Visit note: long-range camera quadcopter, 10-inch propellers

The customer supplies camera aircraft to a large farm-machinery maker, who reopens the contract every year. They need 12,000 a year. They want few different pieces, and bought units that more than one source can deliver. Their pilots fly by video to inspect crops and drop off sensors.

What it must do:
- Carry 2.5 kg underneath. Their load bracket takes four M3 screws, 62 mm apart lengthwise and 152 mm across. The load needs 100 mm of clear height above the ground.
- Fly on their own six-cell lithium-ion pack: 21.6 V nominal, 25.2 V full, 70 A lasting, about 1 kg, up to 75 mm wide, XT60 connector. The pilot straps it on. Pulling its plug must cut all power.
- Weigh no more than 1.5 kg without pack and load.
- Stand ready to fly, propellers turning, within 700 by 700 mm and 400 mm high, antenna included.
- Let the pilot aim the camera in flight, from 20 degrees up to straight down. They stock a 19 mm analogue micro camera, and their ground sets use 5.8 GHz video and 915 MHz control.
- Take an add-on board with M2 holes on a 25.5 mm square.
- Survive a 10 cm drop on hard ground, fully loaded, undamaged.
- Work outdoors in strong sun, in dry weather only.

Crashes are routine. Whatever breaks at an arm, leg or propeller must be replaceable by itself, at a bench with hand tools and a soldering iron.

Our maker is a plastics and light-metal shop that also builds electronics. Assembly is by hand, and the shop has no carbon-fibre sheet.

# The design

I start with the weight. The craft is about 1.4 kg, the load 2.5 kg and the pack 1 kg, so it takes off at 4.9 kg, or 48 N. Each rotor hovers at 12 N. One motor can be thrown to full power by a gust, so the arm's load case in flight is a propeller's peak; the 10 cm drop loads it more. For a three-bladed 10-inch propeller of 5-inch pitch I take 43 N and 0.7 N m at 14,500 rpm.

## Room for the pack between the blades

The load hangs below, so the pack goes on top, where it stands in the plane of the propellers. At the top plate's ends, 44 mm inside the motors, a square layout with the motors 324 mm apart would leave 324 − 2√(127² − 44²) = 86 mm between the blades, only 5 mm on each side of a 75 mm pack. I keep 324 mm lengthwise and open the width to 346 mm, which leaves 108 mm. The discs then sweep 578 by 600 mm.

## Four arms, in bought carbon

Two long bars halved into each other would make a simple cross. But one motor at 43 N, 190 mm outside its root bolt, gives 8.2 N m, and a bar cut to half its thickness keeps only a quarter of its bending strength at the crossing. A single cross-shaped plate would be scrapped whole after a crash. So I use four separate flat arms, 7 mm thick and 20 mm wide, with mitred roots that butt at the centre. They lie between a 3 mm lower plate and a 2 mm clamp plate. At the root bolt's hole the section modulus is 16.8 × 7² / 6 = 137 mm³, so the stress is 60 MPa, against some 500 MPa that woven carbon laminate bears. One outline serves all four corners, because two arms lie turned over. A 2 mm brace on each side stops the arms from swinging together.

Arms, braces and plates are carbon-fibre laminate. The shop has no such sheet, so they are bought ready cut, as flat outlines that more than one cutter can deliver. Phenolic laminate, which the shop can supply, is not stiff enough. With 9 GPa, F L³ / 3EI = 43 × 190³ / (3 × 9,000 × 572) gives 19 mm at the motor. The carbon, with 60 GPa, gives 3 mm.

## Motors

Direct drive suits a propeller at this speed, and a gearbox would only add wear. The 3115-size outer-rotor motor gives 0.35 N m lasting and 0.9 N m peak. Hover needs 0.7 × 12 / 43 = 0.20 N m, and full thrust 0.7 N m. The stator, magnets and bearings are bought. The air gap is only 0.25 mm, so the mild steel flux ring is turned and bored in one chucking. The base and the bell are turned and milled from 7075-T6. The shaft is 420 stainless, cold headed, because 48,000 a year repay the dies; it is then hardened and ground. It runs in two 685 bearings with 14.5 mm between centres. An O-ring under the lower bearing takes up end play. The rotor's thrust passes through it, so it is a hard 90 Shore A.

## Body and boards

Four 30 mm and four 21 mm aluminium standoffs carry the 2 mm top plate. Four more of the 30 mm ones stand on it as side stops for the pack. Between the plates stand moulded walls that slide over the standoffs and need few screws. The tail and waist walls are black ASA, for the sun. The two front walls are glass-filled nylon, because they run on as cheeks that hold the camera nose.

The speed controller and the flight controller sit in silicone grommets on one 30.5 mm stack. Four motors at 85 A would draw 340 A, far more than pack and plug can give. The flight controller therefore reads a shunt and holds the sum to 60 A, or 120 A for five seconds. The four motors never have their peak together. Hover takes about 28 A at 4.1 kg; power rises with weight to the 1.5, so expect some 37 A at 4.9 kg.

Two extruded heat sinks lie on the twelve power transistors on top of the speed controller. Its four bridges need 24; the other twelve sit underneath and shed their heat through the board. A 30 mm fan under the video transmitter draws air in at the front, over the boards, and out through the floor. I estimate 50 K of rise at 60 A, still to be tested.

Motor leads run along the tops of the arms under cable ties and enter through a 3.6 mm gap between arm and wall. The battery leads pass over the transmitter.

## A camera that looks straight down

A servo in the body with a pushrod would have to sweep 110 degrees. At each end its crank would stand 55 degrees off square and keep 57% of its lever. I put the servo inside the nose instead and screw its horn to the right cheek, so the case turns with the camera. A brass bush carries the left side. The nose weighs about 45 g with its centre some 20 mm from the pivot: 0.009 N m, against 0.04 N m lasting. The leads keep a loop of 30 mm slack in the front bay.

## Load plate and legs

The bracket's holes lie 42 mm outside the arm bolts, so the load plate works in bending. It is a ribbed moulding in glass-filled nylon, 74 by 166 by 8 mm, hung on the four arm bolts through aluminium sleeves, so the bolts don't clamp on plastic. At 5 mm deep I estimate 10 MPa at rest and 100 MPa in a 10 g jolt, which is near the limit of damp nylon and could drop the load. At 8 mm the section modulus grows from 56 to 145 mm³, which brings the stress down to some 4 MPa at rest and 40 MPa in the jolt. The bolts' heads lie in recesses, so the deeper ribs cost only 2 mm of clear height.

A rigid bolted strut would need holes in the arm and would pass every knock on. Each leg is instead a springy PA6 loop, 4.5 mm thick, held under its arm by three cable ties.

## Assembly and repair

The arm bolts stand upright in the load plate and pilot the lower plate, arms and clamp plate; the short standoffs are their nuts. Then come braces, motors, fan and transmitter, boards, walls, nose and top plate, which already carries the pack's stops. Legs are tied on, and propellers go on last, after the electrical test.

To change an arm, take off the top plate, unsolder the three motor leads, and remove the root bolt, the stack screw with its nut, and the arm's two brace screws. The arm then slides outward. A leg needs three new ties, a propeller one nut.

## Check against the visit note

- **2.5 kg load:** met by the sums. Each rotor hovers at 12 N of the 17 N that all four can hold together, 12 × (60 / 37)^(2/3), hover takes some 37 A of the lasting 60 A, and a carbon arm bends 3 mm at full thrust. The load plate at 10 g is to be tested.
- **Bracket holes, 62 by 152 mm:** met. A screw that clamped only the 1.5 mm skin would bend it into the pocket, so each hole runs through a solid corner, as deep as the ribs. The arm bolts' heads lie nearly 2 mm inside the plate, clear of a flat bracket.
- **Clear height 100 mm:** met, 122 mm under the load plate, with 22 mm to spare.
- **Pack:** met, but close: a 75 mm pack strapped on centre has 16 mm to the blades on each side at the plate's ends. A slipping pack would reach them, so a post stands on each of the top plate's four ears, the only parts of it wider than the pack. A 75 mm pack has 2 mm to the posts on each side and, turned as far as they let it, still 9 mm to the blades. A long pack narrower than 70 mm could turn further and needs padding at the posts. The XT60 is in the tail. The front strap has to cross the air inlet in the floor, so cooling is to be tested with it on.
- **Power cut by the plug:** met. There is no fuse, so a short circuit is stopped only by pulling it. That is usual on such craft, since a fuse that blew in flight would drop them.
- **1.5 kg empty:** to be weighed. A piece-by-piece sum gives about 1,390 g, and the wires, which it leaves out, add some 50 g. That makes about 1,440 g, only 4% under the limit.
- **700 by 700 by 400 mm:** met, 578 by 600 mm and about 335 mm to the antenna's cap.
- **Camera, 20 degrees up to straight down:** met, 25 up and 90 down, with the 19 mm camera.
- **5.8 GHz and 915 MHz sets:** met by bought units. The 915 MHz range is to be tested with the carbon in place, since it conducts and ends 9 mm from the receiver's antenna.
- **Add-on board:** met, four M2 holes on 25.5 mm in the top plate; with a board on top there, the pack must lie behind it.
- **10 cm drop:** to be tested. I estimate nearly 60 MPa in the leg's band, about where PA6 first yields; a harder landing may leave a set. That leaves no margin, so the 11 mm band has to be made wider before release, which lowers both its stress and its flexing. The model doesn't have this yet. The test must also show that the arms bear the landing, and that a load 100 mm high stays off the ground as the legs flex, with 22 mm to spare. To stop within that, each leg pushes with about 2 × 12 × 122 / 22 = 133 N at its peak, which puts 133 × 125 / 137 = 121 MPa into the arm.
- **Sun and dry weather:** met for the black ASA covers; how the carbon's resin and the nylon pieces age in the sun is to be tested. The sun's heat adds to the electronics' own 50 K, so the cooling test has to be run in it. Motors and vents are open, so rain stays excluded.
- **Single replacement:** met, though an arm is a bench job.
- **Few kinds of piece, common bought units:** met for arms, legs and motors, each one design used four times, and for screws, bearings and plugs in standard sizes. Missed for the power transistor, which is one maker's type until a second is approved. For the stator, servo, video transmitter and receiver, second sources that fit have still to be named.
- **12,000 a year:** the processes suit it; hand assembly time is not costed.

## Next steps

All of this holds up release:

1. Approve a second maker's power transistor for the same pads. Its switching and its heat have to be measured on the board first, so the model that follows has only the one type. Name second sources for the stator, servo, video transmitter and receiver too.
2. Widen the legs' band, and test the load plate at 10 g.
3. Then weigh the craft and run the open tests on it.

design.py (build123d, millimetres) builds the pieces and their assembly, and ends with product, the parts list, where each made piece names the folder of its shop programs. Its other words: bodies: what moves as one, the first standing still; joins: how the copies of a body hold; joints: a tree, each at 0 in the pose drawn; flexible: thin and springy; cables: drawn only; order: each copy with the way it comes from, and how far; show: about six seconds of the product at work; yearly: how many are made in a year; spec: the ratings, loads, sizes and flows of such a product; drives: what moves each axis; tools: tool points with their payload; balances: it walks, flies, swims or balances. Part 1 of 2:

FILE: design.py
"""10-inch FPV quadcopter. +x is the nose, +y the left side, z up, the floor at z = 0."""

import math

from build123d import *


# ---- Layout
MOTOR_X, MOTOR_Y = 162, 173
REACH = math.hypot(MOTOR_X, MOTOR_Y)
ARM_ANGLE = math.degrees(math.atan2(MOTOR_Y, MOTOR_X))
CORNERS = [(1, -1), (-1, -1), (-1, 1), (1, 1)]
ROTORS = ["front right rotor", "rear right rotor", "rear left rotor", "front left rotor"]
BLADE_ANGLES = [-2, 50, 80, -7]
LOWER_T, ARM_T, CLAMP_T, BRACE_T, TOP_T, CLEAR = 3, 7, 2, 2, 2, 30
Z_LOWER = 130
Z_FLOOR = Z_LOWER + LOWER_T
Z_DECK = Z_FLOOR + ARM_T
Z_CLAMP = Z_DECK + CLAMP_T
Z_TOP = Z_FLOOR + CLEAR
M3_HOLE, M2_HOLE, PRESS_NUT_HOLE = 3.2, 2.2, 4.2
GAP = 0.2  # between a moulding and its neighbour

# ---- Body: the left half of its outline, as x, y and corner radius
HALF_W, TAIL_X, NOSE_X, SHOULDER_X = 36, -118, 118, 47.5
FLANK = [(TAIL_X, 20.5, 5), (-88, HALF_W, 1), (-SHOULDER_X, HALF_W, 2), (-40.5, 46.5, 3), (-32, 50.5, 3), (0, 28, 8),
         (32, 50.5, 3), (40.5, 46.5, 3), (SHOULDER_X, HALF_W, 2)]
BAY = [(NOSE_X, HALF_W, 5), (NOSE_X, 25, 4), (106, 17, 6)]
PLUG_NOTCH = [(-103, 10.3, 6), (TAIL_X, 10.3, 2)]
CHEVRONS, CHEVRON_PITCH, CHEVRON_X, CHEVRON_HALF, CHEVRON_SWEEP, CHEVRON_W = 10, 16, -94, 17.5, 18, 6
SPARE_X, SPARE_PITCH, SPARE_SLOT = 83, 25.5, (6.5, 2.2)
STOP_Y = 42.5  # a post on each ear keeps the pack off the blades
ROOT_BOLT_R, STACK_PITCH = 46.7, 30.5
ROOT_X, ROOT_Y = ROOT_BOLT_R * MOTOR_X / REACH, ROOT_BOLT_R * MOTOR_Y / REACH
FRONT_POST, REAR_POST = (113, 29.5), (-112, 18)
ROOT_POSTS = [(i * ROOT_X, j * ROOT_Y) for i, j in CORNERS]
PACK_STOPS = [(i * ROOT_X, j * STOP_Y) for i, j in CORNERS]
FRONT_POSTS, REAR_POSTS = ([(x, -y), (x, y)] for x, y in (FRONT_POST, REAR_POST))
STACK = [(i * STACK_PITCH / 2, j * STACK_PITCH / 2) for i, j in CORNERS]
POST_D, POST_THREAD, POST_DRILL = 6, 7, 8.5
CLAMP_EAR, CLAMP_WAIST, CLAMP_HOLE = 5.3, 19, 22
INLET_X, INLET, GRILLE_R, GRILLE_SPOKE = 72, (54, 44, 8), (8, 14), 2.5  # the cooling air's ways through the floor

# ---- Arm (x outward from the middle of the craft, +y toward its brace) and brace
ARM_W, NECK_W, PAD_D, PAD_HOLE, MOTOR_PCD = 20, 17, 36, 8, 19
LUG_HOLES, LUG_Y, LUG_EDGE = (148.5, 161.5), 14.5, 19.5
LUG = [(174, NECK_W / 2, 3), (166, LUG_EDGE, 4), (144, LUG_EDGE, 4), (136, ARM_W / 2, 3)]
BRACE_OUT, BRACE_MID, BRACE_END, BRACE_CUT = 133.5, 119, (82, 115), 10
BRACE_SLOT = (67.5, 126.5, 21, 5)  # x, y, length, width

# ---- Moulded walls
WALL, WALL_DRAFT, DRAFT, BLEND = 2.4, 0.6, 1.5, 1  # the wall at its thick edge; draft on deep and on shallow faces; inside radius
SLEEVE_D, SLEEVE_BORE, WEB, LEAD_WAY = 9.6, 6.3, 1.5, 3.6
SEAM_X, FOOT_X = SHOULDER_X + 1, 29  # where a waist wall ends above the arm, and beside it
PANEL_DEPTH, PANEL_BEVEL, BORDER, UPRIGHT = 0.9, 42, 2, 1.2  # sunk panels: the border along the plates, and half of an upright rib
TAIL_PANEL, WAIST_PANEL = (2.5, 36, 3.5), (6, 34.5, 10)  # from and to along the face, and the lower edge
PLINTH_GROOVE = (6, 30, 2.5, 7)  # between the waist's two lower borders: from, to, lower and upper edge
PEG_X, PEG_Y, PEG_D, PEG_H, PEG_POST = 51, 28.5, 2.8, 2.4, 3.8
CHEEK_X, CHEEK_Y, STEP_X = 171, (31, 34.8), 110  # the cheek's end, its two faces at the foot, and the step from the wall to it
FACET = (12, 19, 35.7, 35.2)  # the slanted facet ahead of the step: length, height, and y at the step and at its toe
CHEEK_SCREW_X, CHEEK_SCREW_Y, CHEEK_BOSS, INSERT = (57, 101), 31, (8.2, 8.8), (4, 5.7)  # M3 heat-set inserts
CHEEK_SCREWS = [(x, side * CHEEK_SCREW_Y) for side in (1, -1) for x in CHEEK_SCREW_X]
XT60_X, XT60, XT60_FLANGE, XT60_PROUD, XT60_PINS = -111, (8.2, 15.6, 16), (24.6, 2.4), 6, 7.2  # XT60 plug
SMA_AT, SMA_LEAN, SMA_D, SMA_FLATS, SHELF_T = (-123.5, 160), 20, 6.35, 8, 2.5  # SMA bulkhead socket, 1/4-36
SHELF, TUB_FLOOR = (13, 12, 6), 1.6  # the socket's shelf with its two gussets, and the floor under the plug's flange
WHIP = (88, 90, 29, 29)  # video antenna: straight, bend radius, bend angle, straight
USB_WINDOW = (13, 7, 2)  # takes a USB-C plug's grip

# ---- Underslung plate, legs, antenna holder
TRAY, TRAY_R, TRAY_HOLES = (74, 166, 8), 7, (62, 152)
Z_TRAY = Z_LOWER - TRAY[2]
TRAY_SINK, LIMITER_D, LIMITER_FLANGE = 4.5, 5, (7.5, 1)  # the four arm bolts carry the plate on metal sleeves, with their heads sunk in it
TRAY_SKIN, TRAY_RIM, TRAY_RIB, TRAY_RIB_X, TRAY_RIB_Y = 1.5, 1.8, 1.1, (0, STACK_PITCH / 2, 27), (0, ROOT_Y)  # it is cored and ribbed from below
HEAD_ROOM = 6.4  # for the heads of the stack screws
LEG_W, LEG_T, LEG_DRAFT = 11, 4.5, 0.6
LEG_SEAT = NECK_W  # the band widens toward the arm
LEG_HIP, LEG_FOOT, LEG_CURL = (123.5, Z_FLOOR - 6, 6), (172, 10.5, 10.5), (189, Z_FLOOR - 8, 8)  # along the arm, up, radius
LEG_BACK_R, LEG_FRONT_R = 160, 68
WIRE_TIES, LEG_TIES, NECK_TIES, TIE_W, TIE_T = (75, 114), (126,), (177.5, 181.5), 3.6, 1
DIPOLE_X, DIPOLE_D, HOLDER_T, HOLDER_D, HOLDER_L, DIPOLE_TIE_Y = -127, 5, 2.4, 9, 44, 19
Z_DIPOLE = Z_LOWER - HOLDER_T + HOLDER_D / 2

# ---- Nose (x forward and z up from its pivot)
PIVOT, NOSE_TILT = (157, 0, 153), 18
NOSE_REAR, NOSE_FRONT, NOSE_HALF, NOSE_TOP, NOSE_BOTTOM = -11.2, 42, 30.5, 7.5, -21.5
NOSE_BEVEL, NOSE_BROW, NOSE_NAPE, NOSE_WALL, NOSE_DRAFT = 4, 2.5, 5, 1.6, 1
LID_T, LID_LIP, LID_BOSS, LID_HOLE = 1.6, 0.9, 4.2, 2.4
LENS_X, LENS_Z, LENS_HOLE, CAMERA, CAMERA_X, CAMERA_SCREW_X = 39.4, -9.5, 18.5, 19, (17, 28), 22.5  # 19 mm micro camera
LID_SCREWS = [(33, 22.5), (33, -22.5), (5, 12)]
SERVO_X, SERVO_Y, SERVO_T, SERVO_SCREWS, SERVO_EAR_Y = (-4.5, 15.5), (-26, -8), 8.6, (-6.8, 17.8), -22
SPLINE_D, SPLINE_Y, HORN_Y, HORN_L, HORN_D, HORN_T, HORN_HUB, HORN_SCREW_R = 3.9, (-29.5, -34), -35.4, 4.2, 13, 1.6, 6, 4.9
BUSH_Y, BUSH_D, BUSH_L, BUSH_FLANGE, PIVOT_BOSS = 30, 5, 5.1, (8, 1), (7.6, 4.5)
LEAD_SLOT = (0.5, -2, 5, 10)  # x, y, width, length
LID_PILOT, SERVO_PILOT, HORN_PILOT, SERVO_POST, DRIVER_WAY, LUG_T = (1.8, 9), (1.4, 6), 1.15, 3.8, 3.8, 2

# ---- Motor, 3115 size (z up from the arm)
BASE_D, BASE_T, TUBE_D, TUBE_TOP, STEP_D, NOTCH_W, NOTCH_R = 33, 3, 14, 21, 16, 10, 10
LEAD_WINDOW, LEAD_TUNNEL, WINDING_TAIL = 4, (7, 2.1), 1.9  # the winding's three ends leave under a bridge of the base
SPLICE_R, SPLICE_WALL = (19.5, 35), 0.35  # heat-shrink sleeve over their joints with the leads
BEARING, BEARING_SEAT, BEARING_Z, SHOULDER_D = (5, 11, 5), 10.99, (1.5, 16), 9.5  # 685ZZ in N7 seats
STATOR_D, STATOR_Z, STATOR_H, SLOTS, TOOTH_W, END_TURN = 31, 5.4, 15, 12, 2.6, 1.6
POLES, MAGNET_R, MAGNET_ARC = 14, (15.75, 17.1), 21
MAGNET_TOP, COMB_W, COMB_ANGLE = STATOR_Z + STATOR_H, 1.2, (MAGNET_ARC + 360 / POLES) / 2  # the bell's teeth between the magnets
RING_D, RING_BORE, RING_Z = 37.5, 34.3, (4.4, 21.9)
SPIGOT_Z, BELL_UNDER, BELL_RIM, BELL_CROWN, HUB_D, SEAT_Z, RIM_BEVEL, SPIGOT_T = 18.9, 22.6, 24.1, 26, 13, 29, 1.7, 1.2
SPOKES, SPOKE_W, WINDOW_R, WINDOW_CORNER = 6, 2.8, (8, 15.4), 1.5
SHAFT_D, SHAFT_Z, THREAD_Z, CENTRE_D = 5, (0.7, 45.8), 31, 1.8
ABUTMENT, COLLAR_D = (6.8, 0.4), 7.8  # the abutment touches the bearing's inner ring only; the collar carries the bell
BELL_BORE, BELL_SEAT, SEAT_LEAD = 5.5, 5.53, (SEAT_Z - 0.7, SEAT_Z - 0.1)  # a press fit, H7/u6, wider than the thread that it passes
RETAINER_THREAD, RETAINER_DRILL = 6.5, 8

# ---- Propeller, 10 x 5 inch: radius, leading edge, trailing edge, thickness
BLADE = [(6, 5, -5, 3.8), (15, 8, -8.6, 3.4), (25, 10, -10.5, 2.9), (37, 10.8, -10.2, 2.6), (52, 11.2, -8.8, 2.3), (70, 11.4, -7.1, 2),
         (88, 10.5, -5.6, 1.7), (103, 8.4, -4.3, 1.4), (115, 5.5, -3.4, 1.2), (122, 3, -3, 1.1), (127, 0.2, -2.8, 1)]
PITCH, STEEPEST, CONING, CAMBER, LAND = 127, 0.42, 0.025, 0.05, 0.7  # 43 N and 0.7 N m at 14,500 rpm
PROP_HUB, PROP_H, HUB_DRAFT, BLADE_Z, PROP_BORE, PROP_WASHER = 17, 8, 0.5, 4.3, 5.03, (15, 1.2)

# ---- Boards and radio
BOARD_T, BOARD_HOLE, PRESS_NUT_H = 1.6, 4, 1.5
MOUNT_D, MOUNT_SHORT, MOUNT_LONG = 6.3, 1.8, 3.6  # M3 x 7 grommets: their flanges on the two faces of a board
ESC, FC = (68, 52), (52, 40)
Z_ESC = Z_CLAMP + PRESS_NUT_H + MOUNT_SHORT
Z_FC = Z_ESC + BOARD_T + 2 * MOUNT_LONG
PHASE_X, PHASE_Y, PHASE_HOLE, BATTERY_X, BATTERY_HOLE = 31, (22, 15.8, 9.6), 1.8, -30, 3.1
FET_X, FET, THERMAL_PAD = 23.9, (6, 5, 1), (7, 18, 0.5)
Z_SINK = Z_ESC + BOARD_T + FET[2] + THERMAL_PAD[2]
SINK_L, SINK_BASE, SINK_HOLE, SINK_NOTCH, FIN_T = 56, 1.2, 7, 18, 1
LOW_FINS, LOW_FIN_H, HIGH_FINS, HIGH_FIN_H = [7.3 + 3 * k for k in range(5)], 3, (22, 25.6), 11  # under the flight controller, and beside it
ESC_PLUG = (ESC[0] / 2 - 2.6, 0, 0)  # x, y and the way that it faces
FC_PLUGS = {name: (way * (FC[0] / 2 - 2.6), y, 90 - 90 * way) for name, way, y in [("harness", 1, 0), ("video", -1, -7.6), ("nose", -1, 3.4), ("radio", -1, 13.5)]}
HARNESS = ["VBAT", "VBAT", "GND", "GND", "M1", "M2", "M3", "M4", "CUR"]
VTX_X, VTX, VTX_FINS = -79, (36, 12), 6
FAN, FAN_PITCH, FAN_HUB = (30, 7), 24, 15  # 30 mm fan
FAN_HOLES = [(i * FAN_PITCH / 2, j * FAN_PITCH / 2) for i, j in CORNERS]
VTX_SCREWS = [(VTX_X + x, y) for x, y in FAN_HOLES]
Z_VTX = Z_FLOOR + FAN[1]
RX_AT, RX, TAPE_T = (-72, 27), (18, 10, 4), 1
CAP_X, CAP_D, CAP_L = -46, 12.5, 20
CAP_SLOT_Y, CAP_SLOT = CAP_D / 2 + TIE_T / 2, (5, 2.2)
MOTOR_LEAD, BATTERY_LEAD, SIGNAL_LEAD, NOSE_LEAD = 2.8, 4.2, 0.9, 1.2
SH, GH = (1, 2, 2.95), (1.25, 3.25, 4.25)  # JST connectors: pitch, width beyond the contacts, height

UP = (Align.CENTER, Align.CENTER, Align.MIN)
DOWN = (Align.CENTER, Align.CENTER, Align.MAX)


def turned(x, y, degrees):
    a = math.radians(degrees)
    return x * math.cos(a) - y * math.sin(a), x * math.sin(a) + y * math.cos(a)


def rounded(corners):
    """An outline through (x, y, radius) corners."""
    with BuildSketch() as outline:
        with BuildLine():
            Polyline([c[:2] for c in corners], close=True)
        make_face()
        for x, y, radius in corners:
            if radius:
                fillet(outline.vertices().sort_by_distance((x, y, 0))[0], radius)
    face = outline.face()
    return face if face.normal_at().Z > 0 else -face


def oblong(x0, x1, y0, y1):
    return rounded([(x0, y0, 0), (x1, y0, 0), (x1, y1, 0), (x0, y1, 0)])


def both_sides(half):
    return half + [(x, -y, r) for x, y, r in reversed(half)]


def drafted(outline, z0, z1, draft=DRAFT):
    """A prism with that outline at z0, which narrows toward z1."""
    with BuildPart() as prism:
        extrude(outline, abs(z1 - z0), taper=draft)
        if (prism.part.center().Z > 0) != (z1 > z0):
            mirror(about=Plane.XY, mode=Mode.REPLACE)
    return Pos(0, 0, z0) * prism.part


def blended(outline, radius=BLEND):
    """The outline with its inside corners rounded."""
    with BuildSketch() as smooth:
        add(outline)
        offset(amount=radius)
        offset(amount=-radius)
    return smooth.sketch


def half_section(points):
    """A turned piece's section, from (radius, z) points."""
    return Face(Wire.make_polygon([(r, 0, z) for r, z in points]))


def drill_point(d):
    return d / 2 / math.tan(math.radians(59))


def ring(outside, bore, height, z=0):
    with BuildPart() as part:
        with BuildSketch(Plane.XY.offset(z)):
            Circle(outside / 2)
            Circle(bore / 2, mode=Mode.SUBTRACT)
        extrude(amount=height)
    return part.part


def spoked(radii, spokes, width, corner):
    """The windows between a wheel's spokes."""
    with BuildSketch() as windows:
        Circle(radii[1])
        Circle(radii[0], mode=Mode.SUBTRACT)
        with PolarLocations(radii[1], spokes, 180 / spokes):
            Rectangle(2 * radii[1], width, mode=Mode.SUBTRACT)
        fillet(windows.vertices(), corner)
    return windows.sketch


def make_top_plate():
    with BuildSketch() as chevron:
        for side in (1, -1):
            SlotCenterPoint((CHEVRON_SWEEP / 2, side * CHEVRON_HALF / 2), (CHEVRON_SWEEP, 0), CHEVRON_W)
    with BuildPart() as plate:
        with BuildSketch():
            add(rounded(both_sides(PLUG_NOTCH + FLANK + BAY)))
            with Locations([(CHEVRON_X + k * CHEVRON_PITCH, 0) for k in range(CHEVRONS)]):
                add(chevron.sketch, mode=Mode.SUBTRACT)
            with Locations(ROOT_POSTS + FRONT_POSTS + REAR_POSTS + PACK_STOPS):
                Circle(M3_HOLE / 2, mode=Mode.SUBTRACT)
            with Locations((SPARE_X, 0)):  # 25.5 mm board pattern, M2
                with GridLocations(SPARE_PITCH, SPARE_PITCH, 2, 2):
                    Circle(M2_HOLE / 2, mode=Mode.SUBTRACT)
                with GridLocations(0, SPARE_PITCH, 1, 2):
                    SlotOverall(*SPARE_SLOT, mode=Mode.SUBTRACT)
        extrude(amount=-TOP_T)
    return plate.part


def make_lower_plate():
    grille = spoked(GRILLE_R, 4, GRILLE_SPOKE, 1.8)
    with BuildPart() as plate:
        with BuildSketch():
            add(rounded(both_sides(FLANK + BAY)))
            with Locations(ROOT_POSTS + FRONT_POSTS + REAR_POSTS + STACK + VTX_SCREWS + CHEEK_SCREWS):
                Circle(M3_HOLE / 2, mode=Mode.SUBTRACT)
            with Locations((-PEG_X, PEG_Y), (-PEG_X, -PEG_Y)):
                Circle(PEG_D / 2 + GAP, mode=Mode.SUBTRACT)
            Circle(CLAMP_HOLE / 2, mode=Mode.SUBTRACT)  # saves weight
            with Locations((INLET_X, 0)):  # air comes in here and behind the nose, passes the boards, and leaves through the fan
                RectangleRounded(*INLET, mode=Mode.SUBTRACT)
            with Locations((VTX_X, 0)):
                add(grille, mode=Mode.SUBTRACT)
            with Locations((CAP_X, CAP_SLOT_Y), (CAP_X, -CAP_SLOT_Y)):
                SlotOverall(*CAP_SLOT, mode=Mode.SUBTRACT)
        extrude(amount=-LOWER_T)
    return plate.part


def make_clamp_plate():
    with BuildPart() as plate:
        with BuildSketch() as cross:
            with Locations([Rot(0, 0, ARM_ANGLE), Rot(0, 0, -ARM_ANGLE)]):
                SlotCenterToCenter(2 * ROOT_BOLT_R, 2 * CLAMP_EAR)
            Rectangle(2 * CLAMP_WAIST, 2 * CLAMP_WAIST - 10)
            Rectangle(2 * CLAMP_WAIST - 10, 2 * CLAMP_WAIST)
            fillet([v for v in cross.vertices() if math.hypot(v.X, v.Y) < 30], 3)
            with Locations(ROOT_POSTS):
                Circle(M3_HOLE / 2, mode=Mode.SUBTRACT)
            with Locations(STACK):
                Circle(PRESS_NUT_HOLE / 2, mode=Mode.SUBTRACT)
            Circle(CLAMP_HOLE / 2, mode=Mode.SUBTRACT)
        extrude(amount=-CLAMP_T)
    return plate.part


def make_arm():
    """The four roots are mitred and butt against each other; two of the arms lie turned over."""
    half, neck, pad, slope = ARM_W / 2, NECK_W / 2, PAD_D / 2, math.tan(math.radians(ARM_ANGLE))
    flare, play = REACH - 26, 0.1
    with BuildPart() as arm:
        with BuildSketch() as outline:
            add(rounded([(play, 0, 3), (play + half / slope, -half, 2), (LUG[-1][0], -half, 0), (LUG[0][0], -neck, 0), (flare, -neck, 15),
                         (REACH - 3, -pad + 2, 0), (REACH - 3, pad - 2, 0), (flare, neck, 15), *LUG, (play + half * slope, half, 2)]))
            with Locations((REACH, 0)):
                Circle(pad)
            fillet([v for v in outline.vertices() if REACH - 16 < v.X < REACH - 6], 12)
            with Locations((ROOT_BOLT_R, 0), turned(*STACK[3], -ARM_ANGLE), *[(x, LUG_Y) for x in LUG_HOLES]):
                Circle(M3_HOLE / 2, mode=Mode.SUBTRACT)
            with Locations((REACH, 0)):  # motor face: four M3 on a 19 mm circle
                Circle(PAD_HOLE / 2, mode=Mode.SUBTRACT)
                with PolarLocations(MOTOR_PCD / 2, 4, 45):
                    Circle(M3_HOLE / 2, mode=Mode.SUBTRACT)
        extrude(amount=-ARM_T)
    return arm.part


BRACE_HOLES = [turned(x, LUG_Y, ARM_ANGLE) for x in LUG_HOLES]


def make_brace():
    heel = turned(LUG_HOLES[0] - 7.5, BRACE_CUT, ARM_ANGLE)
    toe = (heel[0] + (BRACE_OUT - heel[1]) * MOTOR_X / MOTOR_Y, BRACE_OUT)
    with BuildPart() as brace:
        with BuildSketch() as outline:
            with BuildLine():
                Polyline((0, BRACE_OUT), toe, heel, BRACE_END)
                TangentArc((0, BRACE_MID), BRACE_END, tangent=(1, 0))
                mirror(about=Plane.YZ)
            make_face()
            fillet([v for v in outline.vertices() if abs(v.X) > BRACE_END[0] + 1], 2)
            fillet([v for v in outline.vertices() if abs(abs(v.X) - BRACE_END[0]) < 0.01], 6)
            with Locations([(side * x, y) for side in (1, -1) for x, y in BRACE_HOLES]):
                Circle(M3_HOLE / 2, mode=Mode.SUBTRACT)
            with Locations([(side * BRACE_SLOT[0], BRACE_SLOT[1]) for side in (1, -1)]):
                RectangleRounded(*BRACE_SLOT[2:], 1.8, mode=Mode.SUBTRACT)
        extrude(amount=-BRACE_T)
    return brace.part


def standoff(length):
    r, core, tip = POST_D / 2, 1.25, POST_DRILL + drill_point(2.5)
    end = [(0, tip), (core, POST_DRILL), (core, POST_THREAD), (1.5, POST_THREAD), (1.5, 0), (r - 0.3, 0), (r, 0.3)]
    with BuildPart() as post:
        revolve(half_section(end + [(x, length - z) for x, z in reversed(end)]))
    return post.part


def make_long_standoff():
    return standoff(CLEAR)


def make_short_standoff():
    return standoff(Z_TOP - Z_CLAMP)


# ======== Moulded walls, each standing on z = 0
def body_plan(inset=0):
    with BuildSketch() as plan:
        add(rounded(both_sides(FLANK + [(NOSE_X, HALF_W, 0)])))
        if inset:
            offset(amount=-inset)
    return plan.sketch


def wall_band(x0, x1, y0=0):
    """The strip that runs inside the plates' edge, between x0 and x1."""
    with BuildSketch() as band:
        add(body_plan())
        add(body_plan(WALL), mode=Mode.SUBTRACT)
        with Locations((x0, y0)):
            Rectangle(x1 - x0, 4 * HALF_W, align=Align.MIN, mode=Mode.INTERSECT)
    return band.sketch


def along_flank(k):
    """The place of the outline's corner k: x runs to the next corner, and y points outward."""
    (x0, y0, _), (x1, y1, _) = FLANK[k:k + 2]
    return Location((x0, y0, 0), (0, 0, math.degrees(math.atan2(y1 - y0, x1 - x0))))


def sunk_panel(k, start, end, low, high=CLEAR - BORDER):
    """The room of a panel in the face that follows corner k, with a bevelled frame."""
    with BuildPart() as room:
        with BuildSketch():
            Rectangle(end - start, high - low)
        extrude(amount=PANEL_DEPTH, taper=PANEL_BEVEL)
    return along_flank(k) * Location(((start + end) / 2, 0, (low + high) / 2), (90, 0, 0)) * room.part


def ear_panel(k):
    """The room between two upright ribs of an ear; it is open toward the arm."""
    length, depth = math.dist(FLANK[k][:2], FLANK[k + 1][:2]), PANEL_DEPTH + 0.3
    plan = rounded([(UPRIGHT - 0.5, 1.5, 0), (UPRIGHT + 0.4, -depth, 0), (length - UPRIGHT - 0.4, -depth, 0), (length - UPRIGHT + 0.5, 1.5, 0)])
    return along_flank(k) * drafted(plan, ARM_T, CLEAR - BORDER, WALL_DRAFT)


def sleeve_bore(z0):
    """Slides over a standoff: narrowest half way up, with a lead-in below."""
    r, waist = SLEEVE_BORE / 2, (z0 + CLEAR) / 2
    mouth = r + (waist - z0) * math.tan(math.radians(WALL_DRAFT))
    with BuildPart() as bore:
        revolve(half_section([(0, z0), (mouth + 0.3, z0), (mouth, z0 + 0.4), (r, waist), (mouth, CLEAR), (0, CLEAR)]))
    return bore.part


def usb_window():
    with BuildSketch() as window:
        RectangleRounded(*USB_WINDOW)
        offset(amount=0.3)
    return Location((0, 0, Z_FC + BOARD_T + 1.6 - Z_FLOOR), (90, 0, 0)) * drafted(window.sketch, -HALF_W, -FC[1] / 2 - 5)


def waist_wall(usb):
    """Its front half is drawn, and mirrored."""
    lintel, side = ARM_T + LEAD_WAY, ARM_W / 2 + 2 * GAP
    with BuildSketch() as plan:
        add(wall_band(-SEAM_X, SEAM_X))
        with Locations([Rot(0, 0, a) * Pos(ROOT_BOLT_R, 0) for a in (ARM_ANGLE, 180 - ARM_ANGLE)]):
            Circle(SLEEVE_D / 2)
            Rectangle(13, WEB, align=(Align.MIN, Align.CENTER))
    heel = turned(ROOT_BOLT_R / 2, side, ARM_ANGLE)
    toe = heel[1] + (FOOT_X - heel[0]) * MOTOR_Y / MOTOR_X
    way = rounded([(*heel, 0), (2 * SEAM_X, heel[1], 0), (2 * SEAM_X, 2 * HALF_W, 0), (FOOT_X, 2 * HALF_W, 0), (FOOT_X, toe, 0)])
    with BuildPart() as half:
        add(drafted(blended(plan.sketch, 0.8), CLEAR, 0, WALL_DRAFT))
        split(bisect_by=Plane.YZ)
        add(drafted(way, 0, lintel), mode=Mode.SUBTRACT)
        with Locations(ROOT_POSTS[3]):
            add(sleeve_bore(lintel), mode=Mode.SUBTRACT)
        add([sunk_panel(5, *WAIST_PANEL), sunk_panel(5, *PLINTH_GROOVE), ear_panel(6), ear_panel(7)], mode=Mode.SUBTRACT)
    with BuildPart() as wall:
        add(half.part)
        mirror(about=Plane.YZ)
        if usb:
            add(usb_window(), mode=Mode.SUBTRACT)
    return wall.part


def make_right_waist_wall():
    return waist_wall(usb=False)


def make_left_waist_wall():
    return waist_wall(usb=True)


def front_wall():
    """The left one, with its cheek, before the pivot is cut."""
    start, (inside, outside), (length, height, heel, toe) = SEAM_X + GAP, CHEEK_Y, FACET
    stout = HALF_W - outside + inside  # the wall grows as thick as the cheek, as the moment of a side knock on the nose does
    with BuildSketch() as plan:
        Polygon((start, HALF_W), (start, HALF_W - WALL), (CHEEK_SCREW_X[0], HALF_W - WALL), (CHEEK_SCREW_X[1], stout), (FRONT_POST[0], stout), (FRONT_POST[0], inside),
                (CHEEK_X - 0.8, inside), (CHEEK_X, inside + 0.8), (CHEEK_X, outside - 0.8), (CHEEK_X - 0.8, outside), (STEP_X + 1, outside), (STEP_X, HALF_W), align=None)
        with Locations(FRONT_POST):
            Circle(SLEEVE_D / 2)
    with BuildPart() as facet:
        add(drafted(rounded([(STEP_X - 1, outside - 1, 0), (STEP_X + length, outside - 1, 0), (STEP_X + length, toe, 0), (STEP_X - 1, heel, 0)]), 0, height, WALL_DRAFT))
        split(bisect_by=Plane((STEP_X + length - 0.5, 0, 0), z_dir=(-height, 0, 1 - length)))
    with BuildSketch() as boss:
        SlotCenterPoint((0, 0.25), (0, 0.5), CHEEK_BOSS[0])
    with BuildPart() as wall:
        add(drafted(blended(plan.sketch), 0, CLEAR, WALL_DRAFT))
        add(facet.part)
        with Locations(CHEEK_SCREWS[:2]):
            add(drafted(boss.sketch, 0, CHEEK_BOSS[1]))
        with Locations(from_below(CHEEK_SCREWS[:2], 0)):  # two screws draw it down on the lower plate
            Hole(INSERT[0] / 2, INSERT[1] + 1.3)
        with Locations(FRONT_POST):
            add(sleeve_bore(0), mode=Mode.SUBTRACT)
    return wall.part


def make_left_front_wall():
    with BuildPart() as wall:
        add(front_wall())
        with Locations(Location((PIVOT[0], CHEEK_Y[1], PIVOT[2] - Z_FLOOR), (-90, 0, 0))):
            CounterSinkHole(BUSH_D / 2 + GAP / 2, BUSH_D / 2 + 0.7, CHEEK_Y[1] - CHEEK_Y[0], 90)
    return wall.part


def make_right_front_wall():
    with BuildPart() as wall:
        add(mirror(front_wall(), Plane.XZ, mode=Mode.PRIVATE))
        with Locations(Location((PIVOT[0], HORN_Y, PIVOT[2] - Z_FLOOR), (90, 0, 0))):
            CounterBoreHole(HORN_HUB / 2 + GAP / 2, HORN_D / 2 + GAP, HORN_T, 2 * HORN_L)
            with GridLocations(2 * HORN_SCREW_R, 0, 2, 1):
                Hole(HORN_PILOT / 2, 2 * HORN_L)
    return wall.part


SHELF_PLACE = Location((SMA_AT[0], 0, SMA_AT[1] - Z_FLOOR), (0, -SMA_LEAN, 0))


def make_tail_wall():
    shelf, tub, jaw = Plane(SHELF_PLACE), XT60_FLANGE[1] + TUB_FLOOR, SMA_FLATS / 2 + 0.45
    rear, front, half, ear = XT60_X - XT60[0] / 2 - GAP, XT60_X + XT60[0] / 2 + GAP, XT60[1] / 2 + GAP, XT60_FLANGE[0] / 2 + GAP
    tub_plan = rounded(both_sides([(rear - 1, REAR_POST[1] + 1, 0), (REAR_POST[0] + 4, REAR_POST[1] + 1, 0), (front + WEB, XT60_FLANGE[0] / 2 + 1, 2)]))
    with BuildSketch() as plan:
        add(wall_band(2 * TAIL_X, -SEAM_X - GAP, -2 * HALF_W))
        with Locations(REAR_POSTS):
            Circle(SLEEVE_D / 2)
        for side in (1, -1):  # the ends turn inward to a post for each peg
            with Locations((-PEG_X, side * PEG_Y)):
                Circle(PEG_POST / 2)
            with Locations((-SEAM_X - GAP - WEB / 2, side * (PEG_Y + HALF_W - 1) / 2)):
                Rectangle(WEB, HALF_W - 1 - PEG_Y)
    with BuildPart() as bracket:
        add(drafted(oblong(TAIL_X - SHELF[0], TAIL_X + 1, -SHELF[1] / 2, SHELF[1] / 2), CLEAR, CLEAR / 2, WALL_DRAFT))
        split(bisect_by=shelf, keep=Keep.BOTTOM)
        split(bisect_by=shelf.offset(-SHELF[2]))
    with BuildPart() as way:  # for the two antenna leads; its sides keep the socket's hexagon from turning
        add(drafted(oblong(TAIL_X - 2 * SHELF[0], TAIL_X + WALL + 1, -jaw, jaw), 0, CLEAR - tub, WALL_DRAFT))
        split(bisect_by=shelf.offset(-SHELF_T), keep=Keep.BOTTOM)
    with BuildPart() as wall:
        add(drafted(blended(plan.sketch, 0.7), CLEAR, 0, WALL_DRAFT))
        add(bracket.part)
        add(drafted(tub_plan, CLEAR, CLEAR - tub))  # the plug's flange is caught between this tub and the top plate
        add(drafted(oblong(rear, front, -ear, ear), CLEAR, CLEAR - XT60_FLANGE[1], WALL_DRAFT), mode=Mode.SUBTRACT)
        add(drafted(oblong(rear, front, -half, half), CLEAR, CLEAR - tub, WALL_DRAFT), mode=Mode.SUBTRACT)
        add(way.part, mode=Mode.SUBTRACT)
        with Locations(SHELF_PLACE):
            Cylinder(SMA_D / 2 + GAP / 2, 2 * SHELF_T, align=DOWN, mode=Mode.SUBTRACT)
        with Locations(SHELF_PLACE.position):  # the hole is eased straight down, so that a pin in the line of draw forms it
            Cylinder(SMA_D / 2 + GAP, 4 * SHELF_T, mode=Mode.SUBTRACT)
        with Locations(REAR_POSTS):
            add(sleeve_bore(0), mode=Mode.SUBTRACT)
        with Locations((-PEG_X, PEG_Y), (-PEG_X, -PEG_Y)):
            Cone(PEG_D / 2 - 0.25, PEG_D / 2, PEG_H, align=DOWN)
        panel = sunk_panel(1, *TAIL_PANEL)
        add([panel, panel.mirror(Plane.XZ)], mode=Mode.SUBTRACT)
    return wall.part


# ======== Other plastic pieces
def make_underslung_plate():
    with BuildSketch() as outline:
        RectangleRounded(*TRAY[:2], TRAY_R)
    with BuildSketch() as pockets:
        add(outline.sketch)
        offset(amount=-TRAY_RIM)
        with Locations({(side * x, 0) for x in TRAY_RIB_X for side in (1, -1)}):
            Rectangle(TRAY_RIB, TRAY[1], mode=Mode.SUBTRACT)
        with Locations({(0, side * y) for y in TRAY_RIB_Y for side in (1, -1)}):
            Rectangle(TRAY[0], TRAY_RIB, mode=Mode.SUBTRACT)
        with GridLocations(TRAY[0], 2 * ROOT_Y, 2, 2):  # a boss round each bolt
            Rectangle(TRAY[0] - 2 * TRAY_RIB_X[-1], LIMITER_FLANGE[0] + 3, mode=Mode.SUBTRACT)
        with GridLocations(*TRAY[:2], 2, 2):  # a solid corner round each of the bracket's holes
            Rectangle(TRAY[0] - 2 * TRAY_RIB_X[-1], TRAY[1] - TRAY_HOLES[1] + LIMITER_FLANGE[0] + 3, mode=Mode.SUBTRACT)
        with Locations(STACK):
            Circle(HEAD_ROOM / 2 + TRAY_RIB, mode=Mode.SUBTRACT)
        fillet([v for v in pockets.vertices() if max(TRAY[0] / 2 - abs(v.X), TRAY[1] / 2 - abs(v.Y)) > TRAY_R + 1], BLEND)
    with BuildPart() as room:
        add(drafted(pockets.sketch, 0, TRAY[2] - TRAY_SKIN))
        fillet(room.edges().group_by(Axis.Z)[-1], BLEND / 2)
    with BuildPart() as plate:
        add(drafted(outline.sketch, 0, TRAY[2]))
        chamfer(plate.edges().group_by(Axis.Z)[-1], 0.5)
        with GridLocations(*TRAY_HOLES, 2, 2):
            Hole(M3_HOLE / 2)
        with Locations(STACK):
            Cone(HEAD_ROOM / 2, HEAD_ROOM / 2 - 0.1, TRAY[2], align=UP, mode=Mode.SUBTRACT)
        with Locations(ROOT_POSTS):
            Hole(LIMITER_D / 2)
            Cone(LIMITER_FLANGE[0] / 2 + GAP + 0.1, LIMITER_FLANGE[0] / 2 + GAP, TRAY_SINK, align=UP, mode=Mode.SUBTRACT)
        add(room.part, mode=Mode.SUBTRACT)
    return plate.part


def tangent_points(a, b, radius):
    """Where an arc touches the circles a and b (x, y, radius): it runs round both, or with a negative radius outside both."""
    p, q = Vector(a[:2]), Vector(b[:2])
    ra, rb, d = abs(radius - a[2]), abs(radius - b[2]), (q - p).length
    along = (ra * ra - rb * rb + d * d) / (2 * d)
    way = (q - p) / d
    centre = p + way * along + Vector(-way.Y, way.X) * math.copysign(math.sqrt(ra * ra - along * along), radius)
    return [centre + (c - centre).normalized() * abs(radius) for c in (p, q)]


def make_leg():
    """A springy moulded loop, parted in its middle plane: x along the arm, y up."""
    hip, heel = tangent_points(LEG_HIP, LEG_FOOT, LEG_BACK_R)
    toe, curl = tangent_points(LEG_FOOT, LEG_CURL, -LEG_FRONT_R)
    with BuildPart() as leg:
        with BuildSketch():
            with BuildLine():
                edge = Line((LEG_CURL[0], Z_FLOOR), (LEG_HIP[0], Z_FLOOR))
                for end in (hip, heel, toe, curl, edge @ 0):
                    edge = TangentArc(edge @ 1, end, tangent=edge % 1)
            make_face()
            offset(amount=-LEG_T, mode=Mode.SUBTRACT)
        extrude(amount=LEG_SEAT / 2, taper=LEG_DRAFT)
        with BuildSketch(Plane.YZ):
            with BuildLine():
                flare = TangentArc((-1, LEG_W / 2), (Z_FLOOR - LEG_T, LEG_SEAT / 2), tangent=(1, 0))
                Polyline(flare @ 1, (Z_FLOOR - LEG_T, LEG_SEAT), (-1, LEG_SEAT), flare @ 0)
            make_face()
        extrude(amount=REACH, both=True, mode=Mode.SUBTRACT)
        mirror(about=Plane.XY)
    return leg.part


def trough_section():
    """The antenna's bed, about the antenna's axis."""
    r = HOLDER_D / 2
    return [(r, 0), (-r, 0), (-r, HOLDER_T - r), (HOLDER_T - r, -r), (r - HOLDER_T, -r), (r, HOLDER_T - r)]


def make_antenna_holder():
    """A tongue under the rear standoff screws, with a trough for the receiver's antenna. z = 0 is its underside."""
    r, (x, y) = HOLDER_D / 2, REAR_POST
    with BuildSketch() as tongue:
        with Locations((x, 0)):
            SlotCenterToCenter(2 * y, HOLDER_D, rotation=90)
        with Locations(((x + DIPOLE_X) / 2, 0)):
            Rectangle(x - DIPOLE_X, 2 * DIPOLE_TIE_Y - 2 * TIE_W)
    with BuildPart() as holder:
        with BuildSketch(Plane.XZ):
            with Locations((DIPOLE_X, r)):
                Polygon(*trough_section(), align=None)
        extrude(amount=HOLDER_L / 2, both=True)
        with BuildSketch(Plane.YZ):  # its ends draw both ways from the tongue's upper face
            end, lean = HOLDER_L / 2, HOLDER_T * math.tan(math.radians(DRAFT))
            Polygon((end - lean, 0), (end, HOLDER_T), (end - lean, 2 * HOLDER_T), (lean - end, 2 * HOLDER_T), (-end, HOLDER_T), (lean - end, 0), align=None)
        extrude(amount=2 * DIPOLE_X, mode=Mode.INTERSECT)
        add(drafted(blended(tongue.sketch), HOLDER_T, 0))
        with Locations(REAR_POSTS):
            Hole(1.7)
        with Locations(Location((DIPOLE_X, 0, r), (90, 0, 0))):
            Hole(DIPOLE_D / 2 + 0.03)
    return holder.part


def nose_plan(inset):
    rear, front, half, bevel = NOSE_REAR + inset, NOSE_FRONT - inset, NOSE_HALF - inset, NOSE_BEVEL - 0.6 * inset
    return rounded(both_sides([(rear, half, 0), (front - bevel, half, 0), (front, half - bevel, 0)]))


def nose_body(inset):
    rear, front, top = NOSE_REAR + inset, NOSE_FRONT - inset, NOSE_TOP - inset
    brow, nape = NOSE_BROW - 0.6 * inset, NOSE_NAPE - 0.6 * inset
    with BuildPart() as body:
        add(drafted(nose_plan(inset), NOSE_BOTTOM, top, NOSE_DRAFT))
        split(bisect_by=Plane((front - brow, 0, top), z_dir=(-1, 0, -1)))
        split(bisect_by=Plane((rear + nape, 0, top), z_dir=(1, 0, -1)))
    return body.part


def make_nose_housing():
    seat, roof, inner, lean = NOSE_BOTTOM + LID_T, NOSE_TOP - NOSE_WALL, NOSE_HALF - NOSE_WALL + 0.3, math.tan(math.radians(WALL_DRAFT))
    with BuildPart() as room:
        add(nose_body(NOSE_WALL + BLEND))
        offset(amount=BLEND)
    with BuildPart() as housing:
        add(nose_body(0))
        add(room.part, mode=Mode.SUBTRACT)
        add(drafted(nose_plan(LID_LIP), NOSE_BOTTOM, seat, NOSE_DRAFT), mode=Mode.SUBTRACT)
        for x, y in LID_SCREWS:  # bosses for the lid
            with Locations((x, y, seat)):
                Cone(LID_BOSS / 2, LID_BOSS / 2 + (roof - seat) * lean, roof - seat, align=UP)
                Cone(LID_PILOT[0] / 2, LID_PILOT[0] / 2 - LID_PILOT[1] * lean, LID_PILOT[1], align=UP, mode=Mode.SUBTRACT)
        for x in SERVO_SCREWS:  # the servo's posts, and holes for the screwdriver across from them
            back = NOSE_REAR + NOSE_WALL if x < 0 else x - SERVO_POST / 2
            post = oblong(back, x + SERVO_POST / 2, -inner, SERVO_EAR_Y + 0.06)
            add(drafted(post, roof, -SERVO_POST / 2, WALL_DRAFT) & nose_body(NOSE_WALL / 2))
            with Locations(Location((x, SERVO_EAR_Y, 0), (-90, 0, 0))):
                Cylinder(SERVO_PILOT[0] / 2, 2 * SERVO_PILOT[1], mode=Mode.SUBTRACT)
                with Locations((0, 0, inner - 1 - SERVO_EAR_Y)):
                    Cylinder(DRIVER_WAY / 2, 6, mode=Mode.SUBTRACT)
        boss = oblong(-PIVOT_BOSS[0] / 2, PIVOT_BOSS[0] / 2, BUSH_Y - PIVOT_BOSS[1], inner)  # for the pivot's insert
        add(drafted(boss, roof, -PIVOT_BOSS[0] / 2, WALL_DRAFT))
        with Locations(Location((0, NOSE_HALF, 0), (-90, 0, 0))):
            CounterBoreHole(INSERT[0] / 2, BUSH_D / 2 + 0.3, NOSE_HALF - BUSH_Y, 6)
        with Locations(Location((0, -NOSE_HALF, 0), (90, 0, 0))):
            Hole(SERVO_T / 2 - 0.1, 2 * NOSE_WALL)
        with Locations(Location((NOSE_FRONT, 0, LENS_Z), (0, 90, 0))):
            Hole(LENS_HOLE / 2, 2 * NOSE_WALL)
        with BuildSketch(Plane.XY.offset(NOSE_TOP)):
            with Locations(LEAD_SLOT[:2]):
                SlotOverall(LEAD_SLOT[3], LEAD_SLOT[2], rotation=90)
        extrude(amount=-NOSE_WALL, mode=Mode.SUBTRACT)
    return housing.part


def make_nose_lid():  # closes the housing from below and carries the camera
    floor, foot = NOSE_BOTTOM + LID_T, 0.04  # the lugs' draft leaves them this much thicker at the foot
    with BuildPart() as lug:
        add(drafted(oblong(CAMERA_SCREW_X - 4.5, CAMERA_SCREW_X + 4.5, CAMERA / 2 - foot, CAMERA / 2 + LUG_T + 2.5 * foot), floor, LENS_Z + 4, WALL_DRAFT))
        fillet(lug.edges().group_by(Axis.Z)[-1].filter_by(Axis.Y), 3.5)
        with Locations(Location((CAMERA_SCREW_X, 0, LENS_Z), (90, 0, 0))):
            Cylinder(LID_HOLE / 2, 2 * CAMERA, mode=Mode.SUBTRACT)
    with BuildPart() as lid:
        add(drafted(nose_plan(LID_LIP + GAP), NOSE_BOTTOM, floor, NOSE_DRAFT))
        add([lug.part, lug.part.mirror(Plane.XZ)])
        fillet(lid.edges().filter_by(Axis.X).filter_by(lambda edge: abs(edge.center().Z - floor) < 0.01 and edge.length < 10), 0.8)
        with Locations(from_below(LID_SCREWS, NOSE_BOTTOM)):
            CounterSinkHole(LID_HOLE / 2, 2.1, LID_T, 90)
    return lid.part


def make_pivot_bush():
    r, flange, bore = BUSH_D / 2, BUSH_FLANGE[0] / 2, M3_HOLE / 2
    with BuildPart() as bush:
        revolve(half_section([(bore, 0), (r - 0.3, 0), (r, 0.3), (r, BUSH_L), (flange, BUSH_L), (flange, BUSH_L + BUSH_FLANGE[1]), (bore, BUSH_L + BUSH_FLANGE[1])]))
    return bush.part


# ======== Motor
def make_motor_base():
    seat, tube, shoulder, c = BEARING_SEAT / 2, TUBE_D / 2 - 0.02, SHOULDER_D / 2, 0.3
    low, high = BEARING_Z[0] + BEARING[2], BEARING_Z[1]
    with BuildPart() as base:
        revolve(half_section([(seat + c, 0), (BASE_D / 2 - c, 0), (BASE_D / 2, c), (BASE_D / 2, BASE_T), (STEP_D / 2, BASE_T), (STEP_D / 2, STATOR_Z),
                              (tube, STATOR_Z), (tube, TUBE_TOP - c), (tube - c, TUBE_TOP), (seat + c, TUBE_TOP), (seat, TUBE_TOP - c), (seat, high),
                              (shoulder, high), (shoulder, low), (seat, low), (seat, c)]))
        with BuildSketch():  # air for the windings on three sides, and a window for their ends on the fourth
            with PolarLocations(NOTCH_R + 10, 3, -90, 270):
                RectangleRounded(20, NOTCH_W, 2)
            with Locations((-NOTCH_R - LEAD_WINDOW / 2, 0)):
                SlotOverall(NOTCH_W, LEAD_WINDOW, rotation=90)
        extrude(amount=BASE_T, mode=Mode.SUBTRACT)
        with Locations((-NOTCH_R - LEAD_WINDOW / 2, 0, 0)):  # the bridge over this tunnel keeps them down on the arm, clear of the rotor
            Box(BASE_D / 2, *LEAD_TUNNEL, align=(Align.MAX, Align.CENTER, Align.MIN), mode=Mode.SUBTRACT)
        with BuildSketch():
            with PolarLocations(MOTOR_PCD / 2, 4, 45):
                Circle(1.5)
        extrude(amount=BASE_T, mode=Mode.SUBTRACT)
    return base.part


def bell_window():
    return spoked(WINDOW_R, SPOKES, SPOKE_W, WINDOW_CORNER)


def make_bell():
    rim, spigot, bore, c = RING_D / 2, RING_BORE / 2 - 0.02, BELL_BORE / 2, 0.3
    with BuildPart() as bell:
        revolve(half_section([(bore + c, BELL_UNDER), (spigot - SPIGOT_T, BELL_UNDER), (spigot - SPIGOT_T, SPIGOT_Z), (spigot - c, SPIGOT_Z), (spigot, SPIGOT_Z + c),
                              (spigot, RING_Z[1]), (rim, RING_Z[1]), (rim, BELL_RIM - RIM_BEVEL), (rim - RIM_BEVEL, BELL_RIM), (WINDOW_R[1], BELL_RIM),
                              (HUB_D / 2, BELL_CROWN), (HUB_D / 2, SEAT_Z - c), (HUB_D / 2 - c, SEAT_Z), (bore, SEAT_Z), (bore, BELL_UNDER + c)]))
        extrude(bell_window(), SEAT_Z, dir=(0, 0, 1), mode=Mode.SUBTRACT)
        with BuildSketch(Plane.XY.offset(SPIGOT_Z)):  # a seat for each magnet's end, with a tooth on both sides
            Circle(rim)
            with PolarLocations(spigot, POLES, COMB_ANGLE):
                Rectangle(4 * SPIGOT_T, COMB_W, mode=Mode.SUBTRACT)
        extrude(amount=MAGNET_TOP - SPIGOT_Z, mode=Mode.SUBTRACT)
    return bell.part


def make_flux_ring():
    outer, bore, (z0, z1), c = RING_D / 2, RING_BORE / 2, RING_Z, 0.2
    with BuildPart() as part:
        revolve(half_section([(bore, z0), (outer - c, z0), (outer, z0 + c), (outer, z1), (bore + c, z1), (bore, z1 - c)]))
    return part.part


def make_shaft():
    r, abutment, collar, seat, (z0, z1), c = SHAFT_D / 2, ABUTMENT[0] / 2, COLLAR_D / 2, BELL_SEAT / 2, SHAFT_Z, 0.3
    step = TUBE_TOP + ABUTMENT[1]
    with BuildPart() as shaft:
        revolve(half_section([(0, z0 + RETAINER_DRILL + drill_point(2.5)), (1.25, z0 + RETAINER_DRILL), (1.25, z0 + RETAINER_THREAD), (1.5, z0 + RETAINER_THREAD),
                              (1.5, z0), (r - c, z0), (r, z0 + c), (r, TUBE_TOP), (abutment, TUBE_TOP), (abutment, step), (collar, step),
                              (collar, BELL_UNDER), (seat, BELL_UNDER), (seat, SEAT_LEAD[0]), (r, SEAT_LEAD[1]), (r, z1 - 0.6), (r - 0.6, z1),
                              (CENTRE_D / 2, z1), (0, z1 - CENTRE_D / 2)]))
    return shaft.part


def make_stator_core():
    with BuildPart() as core:
        with BuildSketch(Plane.XY.offset(STATOR_Z)):
            Circle(STATOR_D / 2)
            Circle(STATOR_D / 2 - 0.9, mode=Mode.SUBTRACT)
            with PolarLocations(STATOR_D / 2, SLOTS, 180 / SLOTS):
                Rectangle(4, 1.6, mode=Mode.SUBTRACT)
            with PolarLocations(11.5, SLOTS):
                Rectangle(7, TOOTH_W)
            Circle(9)
            Circle(TUBE_D / 2, mode=Mode.SUBTRACT)
        extrude(amount=STATOR_H)
    return core.part


def make_winding():
    with BuildPart() as coil:
        for r, width in ((9.3, 4.6), (14, 6.8)):
            with BuildSketch(Plane.YZ.offset(r)):
                with Locations((0, STATOR_Z + STATOR_H / 2)):
                    RectangleRounded(width, STATOR_H + 2 * END_TURN, 2)
        loft()
        with Locations((0, 0, STATOR_Z)):
            Box(STATOR_D, TOOTH_W, STATOR_H, align=UP, mode=Mode.SUBTRACT)
    with BuildPart() as winding:
        with PolarLocations(0, SLOTS):
            add(coil.part)
        add(ring(23, 20, 0.8, STATOR_Z - END_TURN + 0.3))  # the turns that cross from tooth to tooth
    return winding.part


def make_magnet():
    with BuildPart() as magnet:
        revolve(half_section([(MAGNET_R[0], STATOR_Z), (MAGNET_R[1], STATOR_Z), (MAGNET_R[1], MAGNET_TOP), (MAGNET_R[0], MAGNET_TOP)]), revolution_arc=MAGNET_ARC)
    return magnet.part


def make_balance_putty():
    """Each rotor is spun on the balancer and trimmed to G6.3 (0.2 g mm) in the ring's lip; the dab's size and place differ from one to the next."""
    bore = RING_BORE / 2
    with BuildPart() as putty:
        revolve(half_section([(bore, RING_Z[0] + 0.1), (bore, STATOR_Z), (bore - 1.2, STATOR_Z), (bore - 1.2, STATOR_Z - 0.4)]), revolution_arc=MAGNET_ARC)
    return putty.part

def make_lead_sleeve():
    """Along x, lying on z = 0."""
    width = 3 * MOTOR_LEAD + 0.2
    with BuildPart() as sleeve:
        with BuildSketch(Plane.YZ):
            with Locations((0, MOTOR_LEAD / 2 + SPLICE_WALL)):
                SlotOverall(width + 2 * SPLICE_WALL, MOTOR_LEAD + 2 * SPLICE_WALL)
                SlotOverall(width, MOTOR_LEAD, mode=Mode.SUBTRACT)
        extrude(amount=SPLICE_R[1] - SPLICE_R[0])
    return sleeve.part


# ======== Propellers; hand 1 turns anticlockwise, seen from above
def camber_point(row, f, hand):
    """The point of the blade's mean line at f of the chord behind the leading edge."""
    r, lead, trail, _ = row
    y = lead + (trail - lead) * f
    slope = min(PITCH / (2 * math.pi * r), STEEPEST)
    return Vector(r, hand * y, BLADE_Z + CONING * r + slope * y + 4 * CAMBER * (lead - trail) * f * (1 - f))


def aerofoil(row, hand):
    stations, fullness = (0, 0.08, 0.3, 0.55, 0.8, 1), (0, 0.55, 1, 0.84, 0.44, 0)
    upper, lower = ([camber_point(row, f, hand) + Vector(0, 0, side * (LAND + (row[3] - LAND) * k) / 2) for f, k in zip(stations, fullness)] for side in (1, -1))
    return Face(Wire([Edge.make_spline(upper, parameters=list(stations)), Edge.make_line(upper[-1], lower[-1]),
                      Edge.make_spline(lower, parameters=list(stations)), Edge.make_line(lower[0], upper[0])]))


def propeller(hand):
    draft = PROP_H * math.tan(math.radians(1))
    with BuildPart() as blade:
        loft([aerofoil(row, hand) for row in BLADE])
    with BuildPart() as prop:
        Cone(PROP_HUB / 2, PROP_HUB / 2 - PROP_H * math.tan(math.radians(HUB_DRAFT)), PROP_H, align=UP)
        with PolarLocations(0, 3):
            add(blade.part)
        Hole(PROP_BORE / 2)  # M5 shaft; reamed, which also takes out the gate
        with Locations((0, 0, PROP_H)):  # the hub is cored out
            with PolarLocations(5.4, 6, 30):
                Cone(1.3 - draft, 1.3, PROP_H - 2, align=DOWN, mode=Mode.SUBTRACT)
    return prop.part


def make_ccw_propeller():
    return propeller(1)


def make_cw_propeller():
    return propeller(-1)


# ======== Boards
PHASE_PADS = [[(i * PHASE_X, j * y) for y in PHASE_Y] for i, j in CORNERS]
BATTERY_PADS = [(BATTERY_X, side * XT60_PINS / 2) for side in (1, -1)]


def make_speed_controller():
    with BuildPart() as board:
        with BuildSketch():
            RectangleRounded(*ESC, 2)
            for places, d in ((STACK, BOARD_HOLE), (sum(PHASE_PADS, []), PHASE_HOLE), (BATTERY_PADS, BATTERY_HOLE)):
                with Locations(places):
                    Circle(d / 2, mode=Mode.SUBTRACT)
        extrude(amount=BOARD_T)
    return board.part


def make_flight_controller():
    with BuildPart() as board:
        with BuildSketch():
            RectangleRounded(*FC, 2)
            with Locations(STACK):
                Circle(BOARD_HOLE / 2, mode=Mode.SUBTRACT)
        extrude(amount=BOARD_T)
    return board.part


def sink_section():
    """The extruded profile, as y and z."""
    fins = [(y, LOW_FIN_H) for y in LOW_FINS] + [(y, HIGH_FIN_H) for y in HIGH_FINS]
    comb = [(y + side * FIN_T / 2, z) for y, h in fins for side, z in ((-1, SINK_BASE), (-1, h), (1, h), (1, SINK_BASE))]
    return [(comb[0][0], 0), *comb[1:-1], (comb[-1][0], 0)][::-1]


def make_heat_sink():
    """The left one, with its underside at z = 0. It lies on two bridges, and two grommets locate it."""
    with BuildPart() as sink:
        with BuildSketch(Plane.YZ):
            Polygon(*sink_section(), align=None)
        extrude(amount=SINK_L / 2, both=True)
        with Locations(STACK[2:]):
            Hole(SINK_HOLE / 2)
        with Locations((0, 0, LOW_FIN_H)):  # way for the USB plug and the memory card
            Box(SINK_NOTCH, 2 * ESC[1], HIGH_FIN_H, align=UP, mode=Mode.SUBTRACT)
    return sink.part


# ======== Bought fasteners
def button_screw(length):
    """ISO 7380 M3."""
    with BuildPart() as screw:
        with BuildSketch(Plane.XZ):
            with BuildLine():
                Polyline((1.15, 1.65), (0, 1.65), (0, -length), (1.15, -length), (1.5, 0.35 - length), (1.5, 0), (2.85, 0), (2.85, 0.25))
                RadiusArc((2.85, 0.25), (1.15, 1.65), -3.5)
            make_face()
        revolve()
        with BuildSketch(Plane.XY.offset(1.65)):
            RegularPolygon(1, 6, major_radius=False)
        extrude(amount=-1.1, mode=Mode.SUBTRACT)
    return screw.part


def pan_screw(d, length, head, height, point):
    with BuildPart() as screw:
        revolve(half_section([(0, -length), (max(d / 2 - point / 2, 0.2), -length), (d / 2, point - length), (d / 2, 0), (head / 2, 0),
                              (head / 2, height / 2), (head / 3.2, height), (0, height)]))
        with Locations((0, 0, height)):
            for size in ((head / 2, head / 8), (head / 8, head / 2)):
                Box(*size, height / 2, align=DOWN, mode=Mode.SUBTRACT)
    return screw.part


def make_lid_screw():
    """ISO 7050 2.2 x 8."""
    with BuildPart() as screw:
        revolve(half_section([(0, -8), (0.2, -8), (1.1, -6.4), (1.1, -1), (2.1, 0), (0, 0)]))
        for size in ((2, 0.5), (0.5, 2)):
            Box(*size, 0.8, align=DOWN, mode=Mode.SUBTRACT)
    return screw.part


def nut(d, flats, height, collar=0, flange=0):
    with BuildPart() as part:
        with BuildSketch():
            RegularPolygon(flats / 2, 6, major_radius=False)
        extrude(amount=height)
        if collar:
            with Locations((0, 0, height)):
                Cone(flats * 0.47, flats * 0.4, collar, align=UP)
        if flange:
            revolve(half_section([(0, 0), (flange / 2, 0), (flange / 2, 1), (flats / 2 - 0.2, 1.9), (0, 1.9)]))
        Hole(d / 2)
    return part.part


def make_press_nut():
    with BuildPart() as part:
        Cylinder(3.15, PRESS_NUT_H, align=UP)
        Cylinder(PRESS_NUT_HOLE / 2, 0.9, align=DOWN)
        Hole(1.5)
    return part.part


def make_limiter():
    """z = 0 is the end that bears on the lower plate."""
    length = TRAY[2] - TRAY_SINK
    with BuildPart() as sleeve:
        Cylinder(LIMITER_D / 2, length, align=DOWN)
        with Locations((0, 0, -length)):
            Cylinder(LIMITER_FLANGE[0] / 2, LIMITER_FLANGE[1], align=DOWN)
        Hole(M3_HOLE / 2)
    return sleeve.part


def make_grommet():
    """Its waist lines a board's hole from z = 0 up, with the long flange on top."""
    flange, waist, top = MOUNT_D / 2, BOARD_HOLE / 2, BOARD_T + MOUNT_LONG
    with BuildPart() as grommet:
        revolve(half_section([(1.5, -MOUNT_SHORT), (flange - 0.4, -MOUNT_SHORT), (flange, 0.4 - MOUNT_SHORT), (flange, 0), (waist, 0), (waist, BOARD_T),
                              (flange, BOARD_T), (flange, top - 0.4), (flange - 0.4, top), (1.5, top)]))
    return grommet.part


def make_o_ring():
    with BuildPart() as part:
        Torus(3, 0.5)
    return part.part


def cable_tie(bundle, head):
    """A tie drawn tight round a bundle in the XY plane, with its head at a place on the band."""
    with BuildPart() as tie:
        with BuildSketch():
            add(bundle)
            offset(amount=TIE_T)
            with Locations(head):
                RectangleRounded(4.4, 3.6, 0.6, align=(Align.CENTER, Align.MIN))
            add(bundle, mode=Mode.SUBTRACT)
        extrude(amount=TIE_W / 2, both=True)
    return tie.part


def arm_tie(width, leg):
    w, top = width / 2, MOTOR_LEAD + 0.05
    half = [(top, 3.3), (0, w), (-ARM_T, w)] + [(-ARM_T - LEG_T, LEG_SEAT / 2)] * leg
    lean = math.degrees(math.atan2(top, w - 3.3))
    return cable_tie(rounded([(y, z, 0) for z, y, _ in both_sides([(z, y, 0) for z, y in half])]), Location((w - 1.6, 1, 0), (0, 0, -lean)))


def make_capacitor_tie():
    r = CAP_D / 2
    with BuildSketch() as bundle:
        Circle(r)
        Rectangle(CAP_D, r + LOWER_T, align=(Align.CENTER, Align.MAX))
    return cable_tie(bundle.sketch, Location((0, 0, 0), (0, 0, -75)) * Pos(0, r + 0.2))


def make_antenna_tie():
    with BuildSketch() as bundle:
        Polygon(*trough_section(), align=None)
        r = DIPOLE_D / 2
        x = r * r / (HOLDER_D / 2)
        y = math.sqrt(r * r - x * x)
        Polygon((-HOLDER_D / 2, 0), (HOLDER_D / 2, 0), (x, y), (-x, y), align=None)
        Circle(r)
    return cable_tie(bundle.sketch, Pos(0, r + 0.2))


# ======== Bought units
def make_servo_case():
    with BuildPart() as case:
        with Locations((SERVO_X[0], SERVO_Y[0], 0)):
            Box(SERVO_X[1] - SERVO_X[0], SERVO_Y[1] - SERVO_Y[0], SERVO_T, align=(Align.MIN, Align.MIN, Align.CENTER))
        with BuildSketch(Plane.XZ.offset(-SERVO_EAR_Y)):
            SlotCenterPoint((sum(SERVO_SCREWS) / 2, 0), (SERVO_SCREWS[1], 0), 4.4)
            with Locations([(x, 0) for x in SERVO_SCREWS]):
                Circle(0.95, mode=Mode.SUBTRACT)
        extrude(amount=-1)
        with BuildSketch(Plane.XZ.offset(-SERVO_Y[0])):
            Circle(4)
        extrude(amount=SERVO_Y[0] - SPLINE_Y[0])
        with BuildSketch(Plane.XZ.offset(-SPLINE_Y[0])):
            Circle(SPLINE_D / 2 + 0.03)
        extrude(amount=-4, mode=Mode.SUBTRACT)
    return case.part


def make_servo_output():
    """z = 0 is the spline's end."""
    with BuildPart() as output:
        Cylinder(SPLINE_D / 2, SPLINE_Y[0] - SPLINE_Y[1] + 4, align=DOWN)
        Hole(1, 4.5)
    return output.part
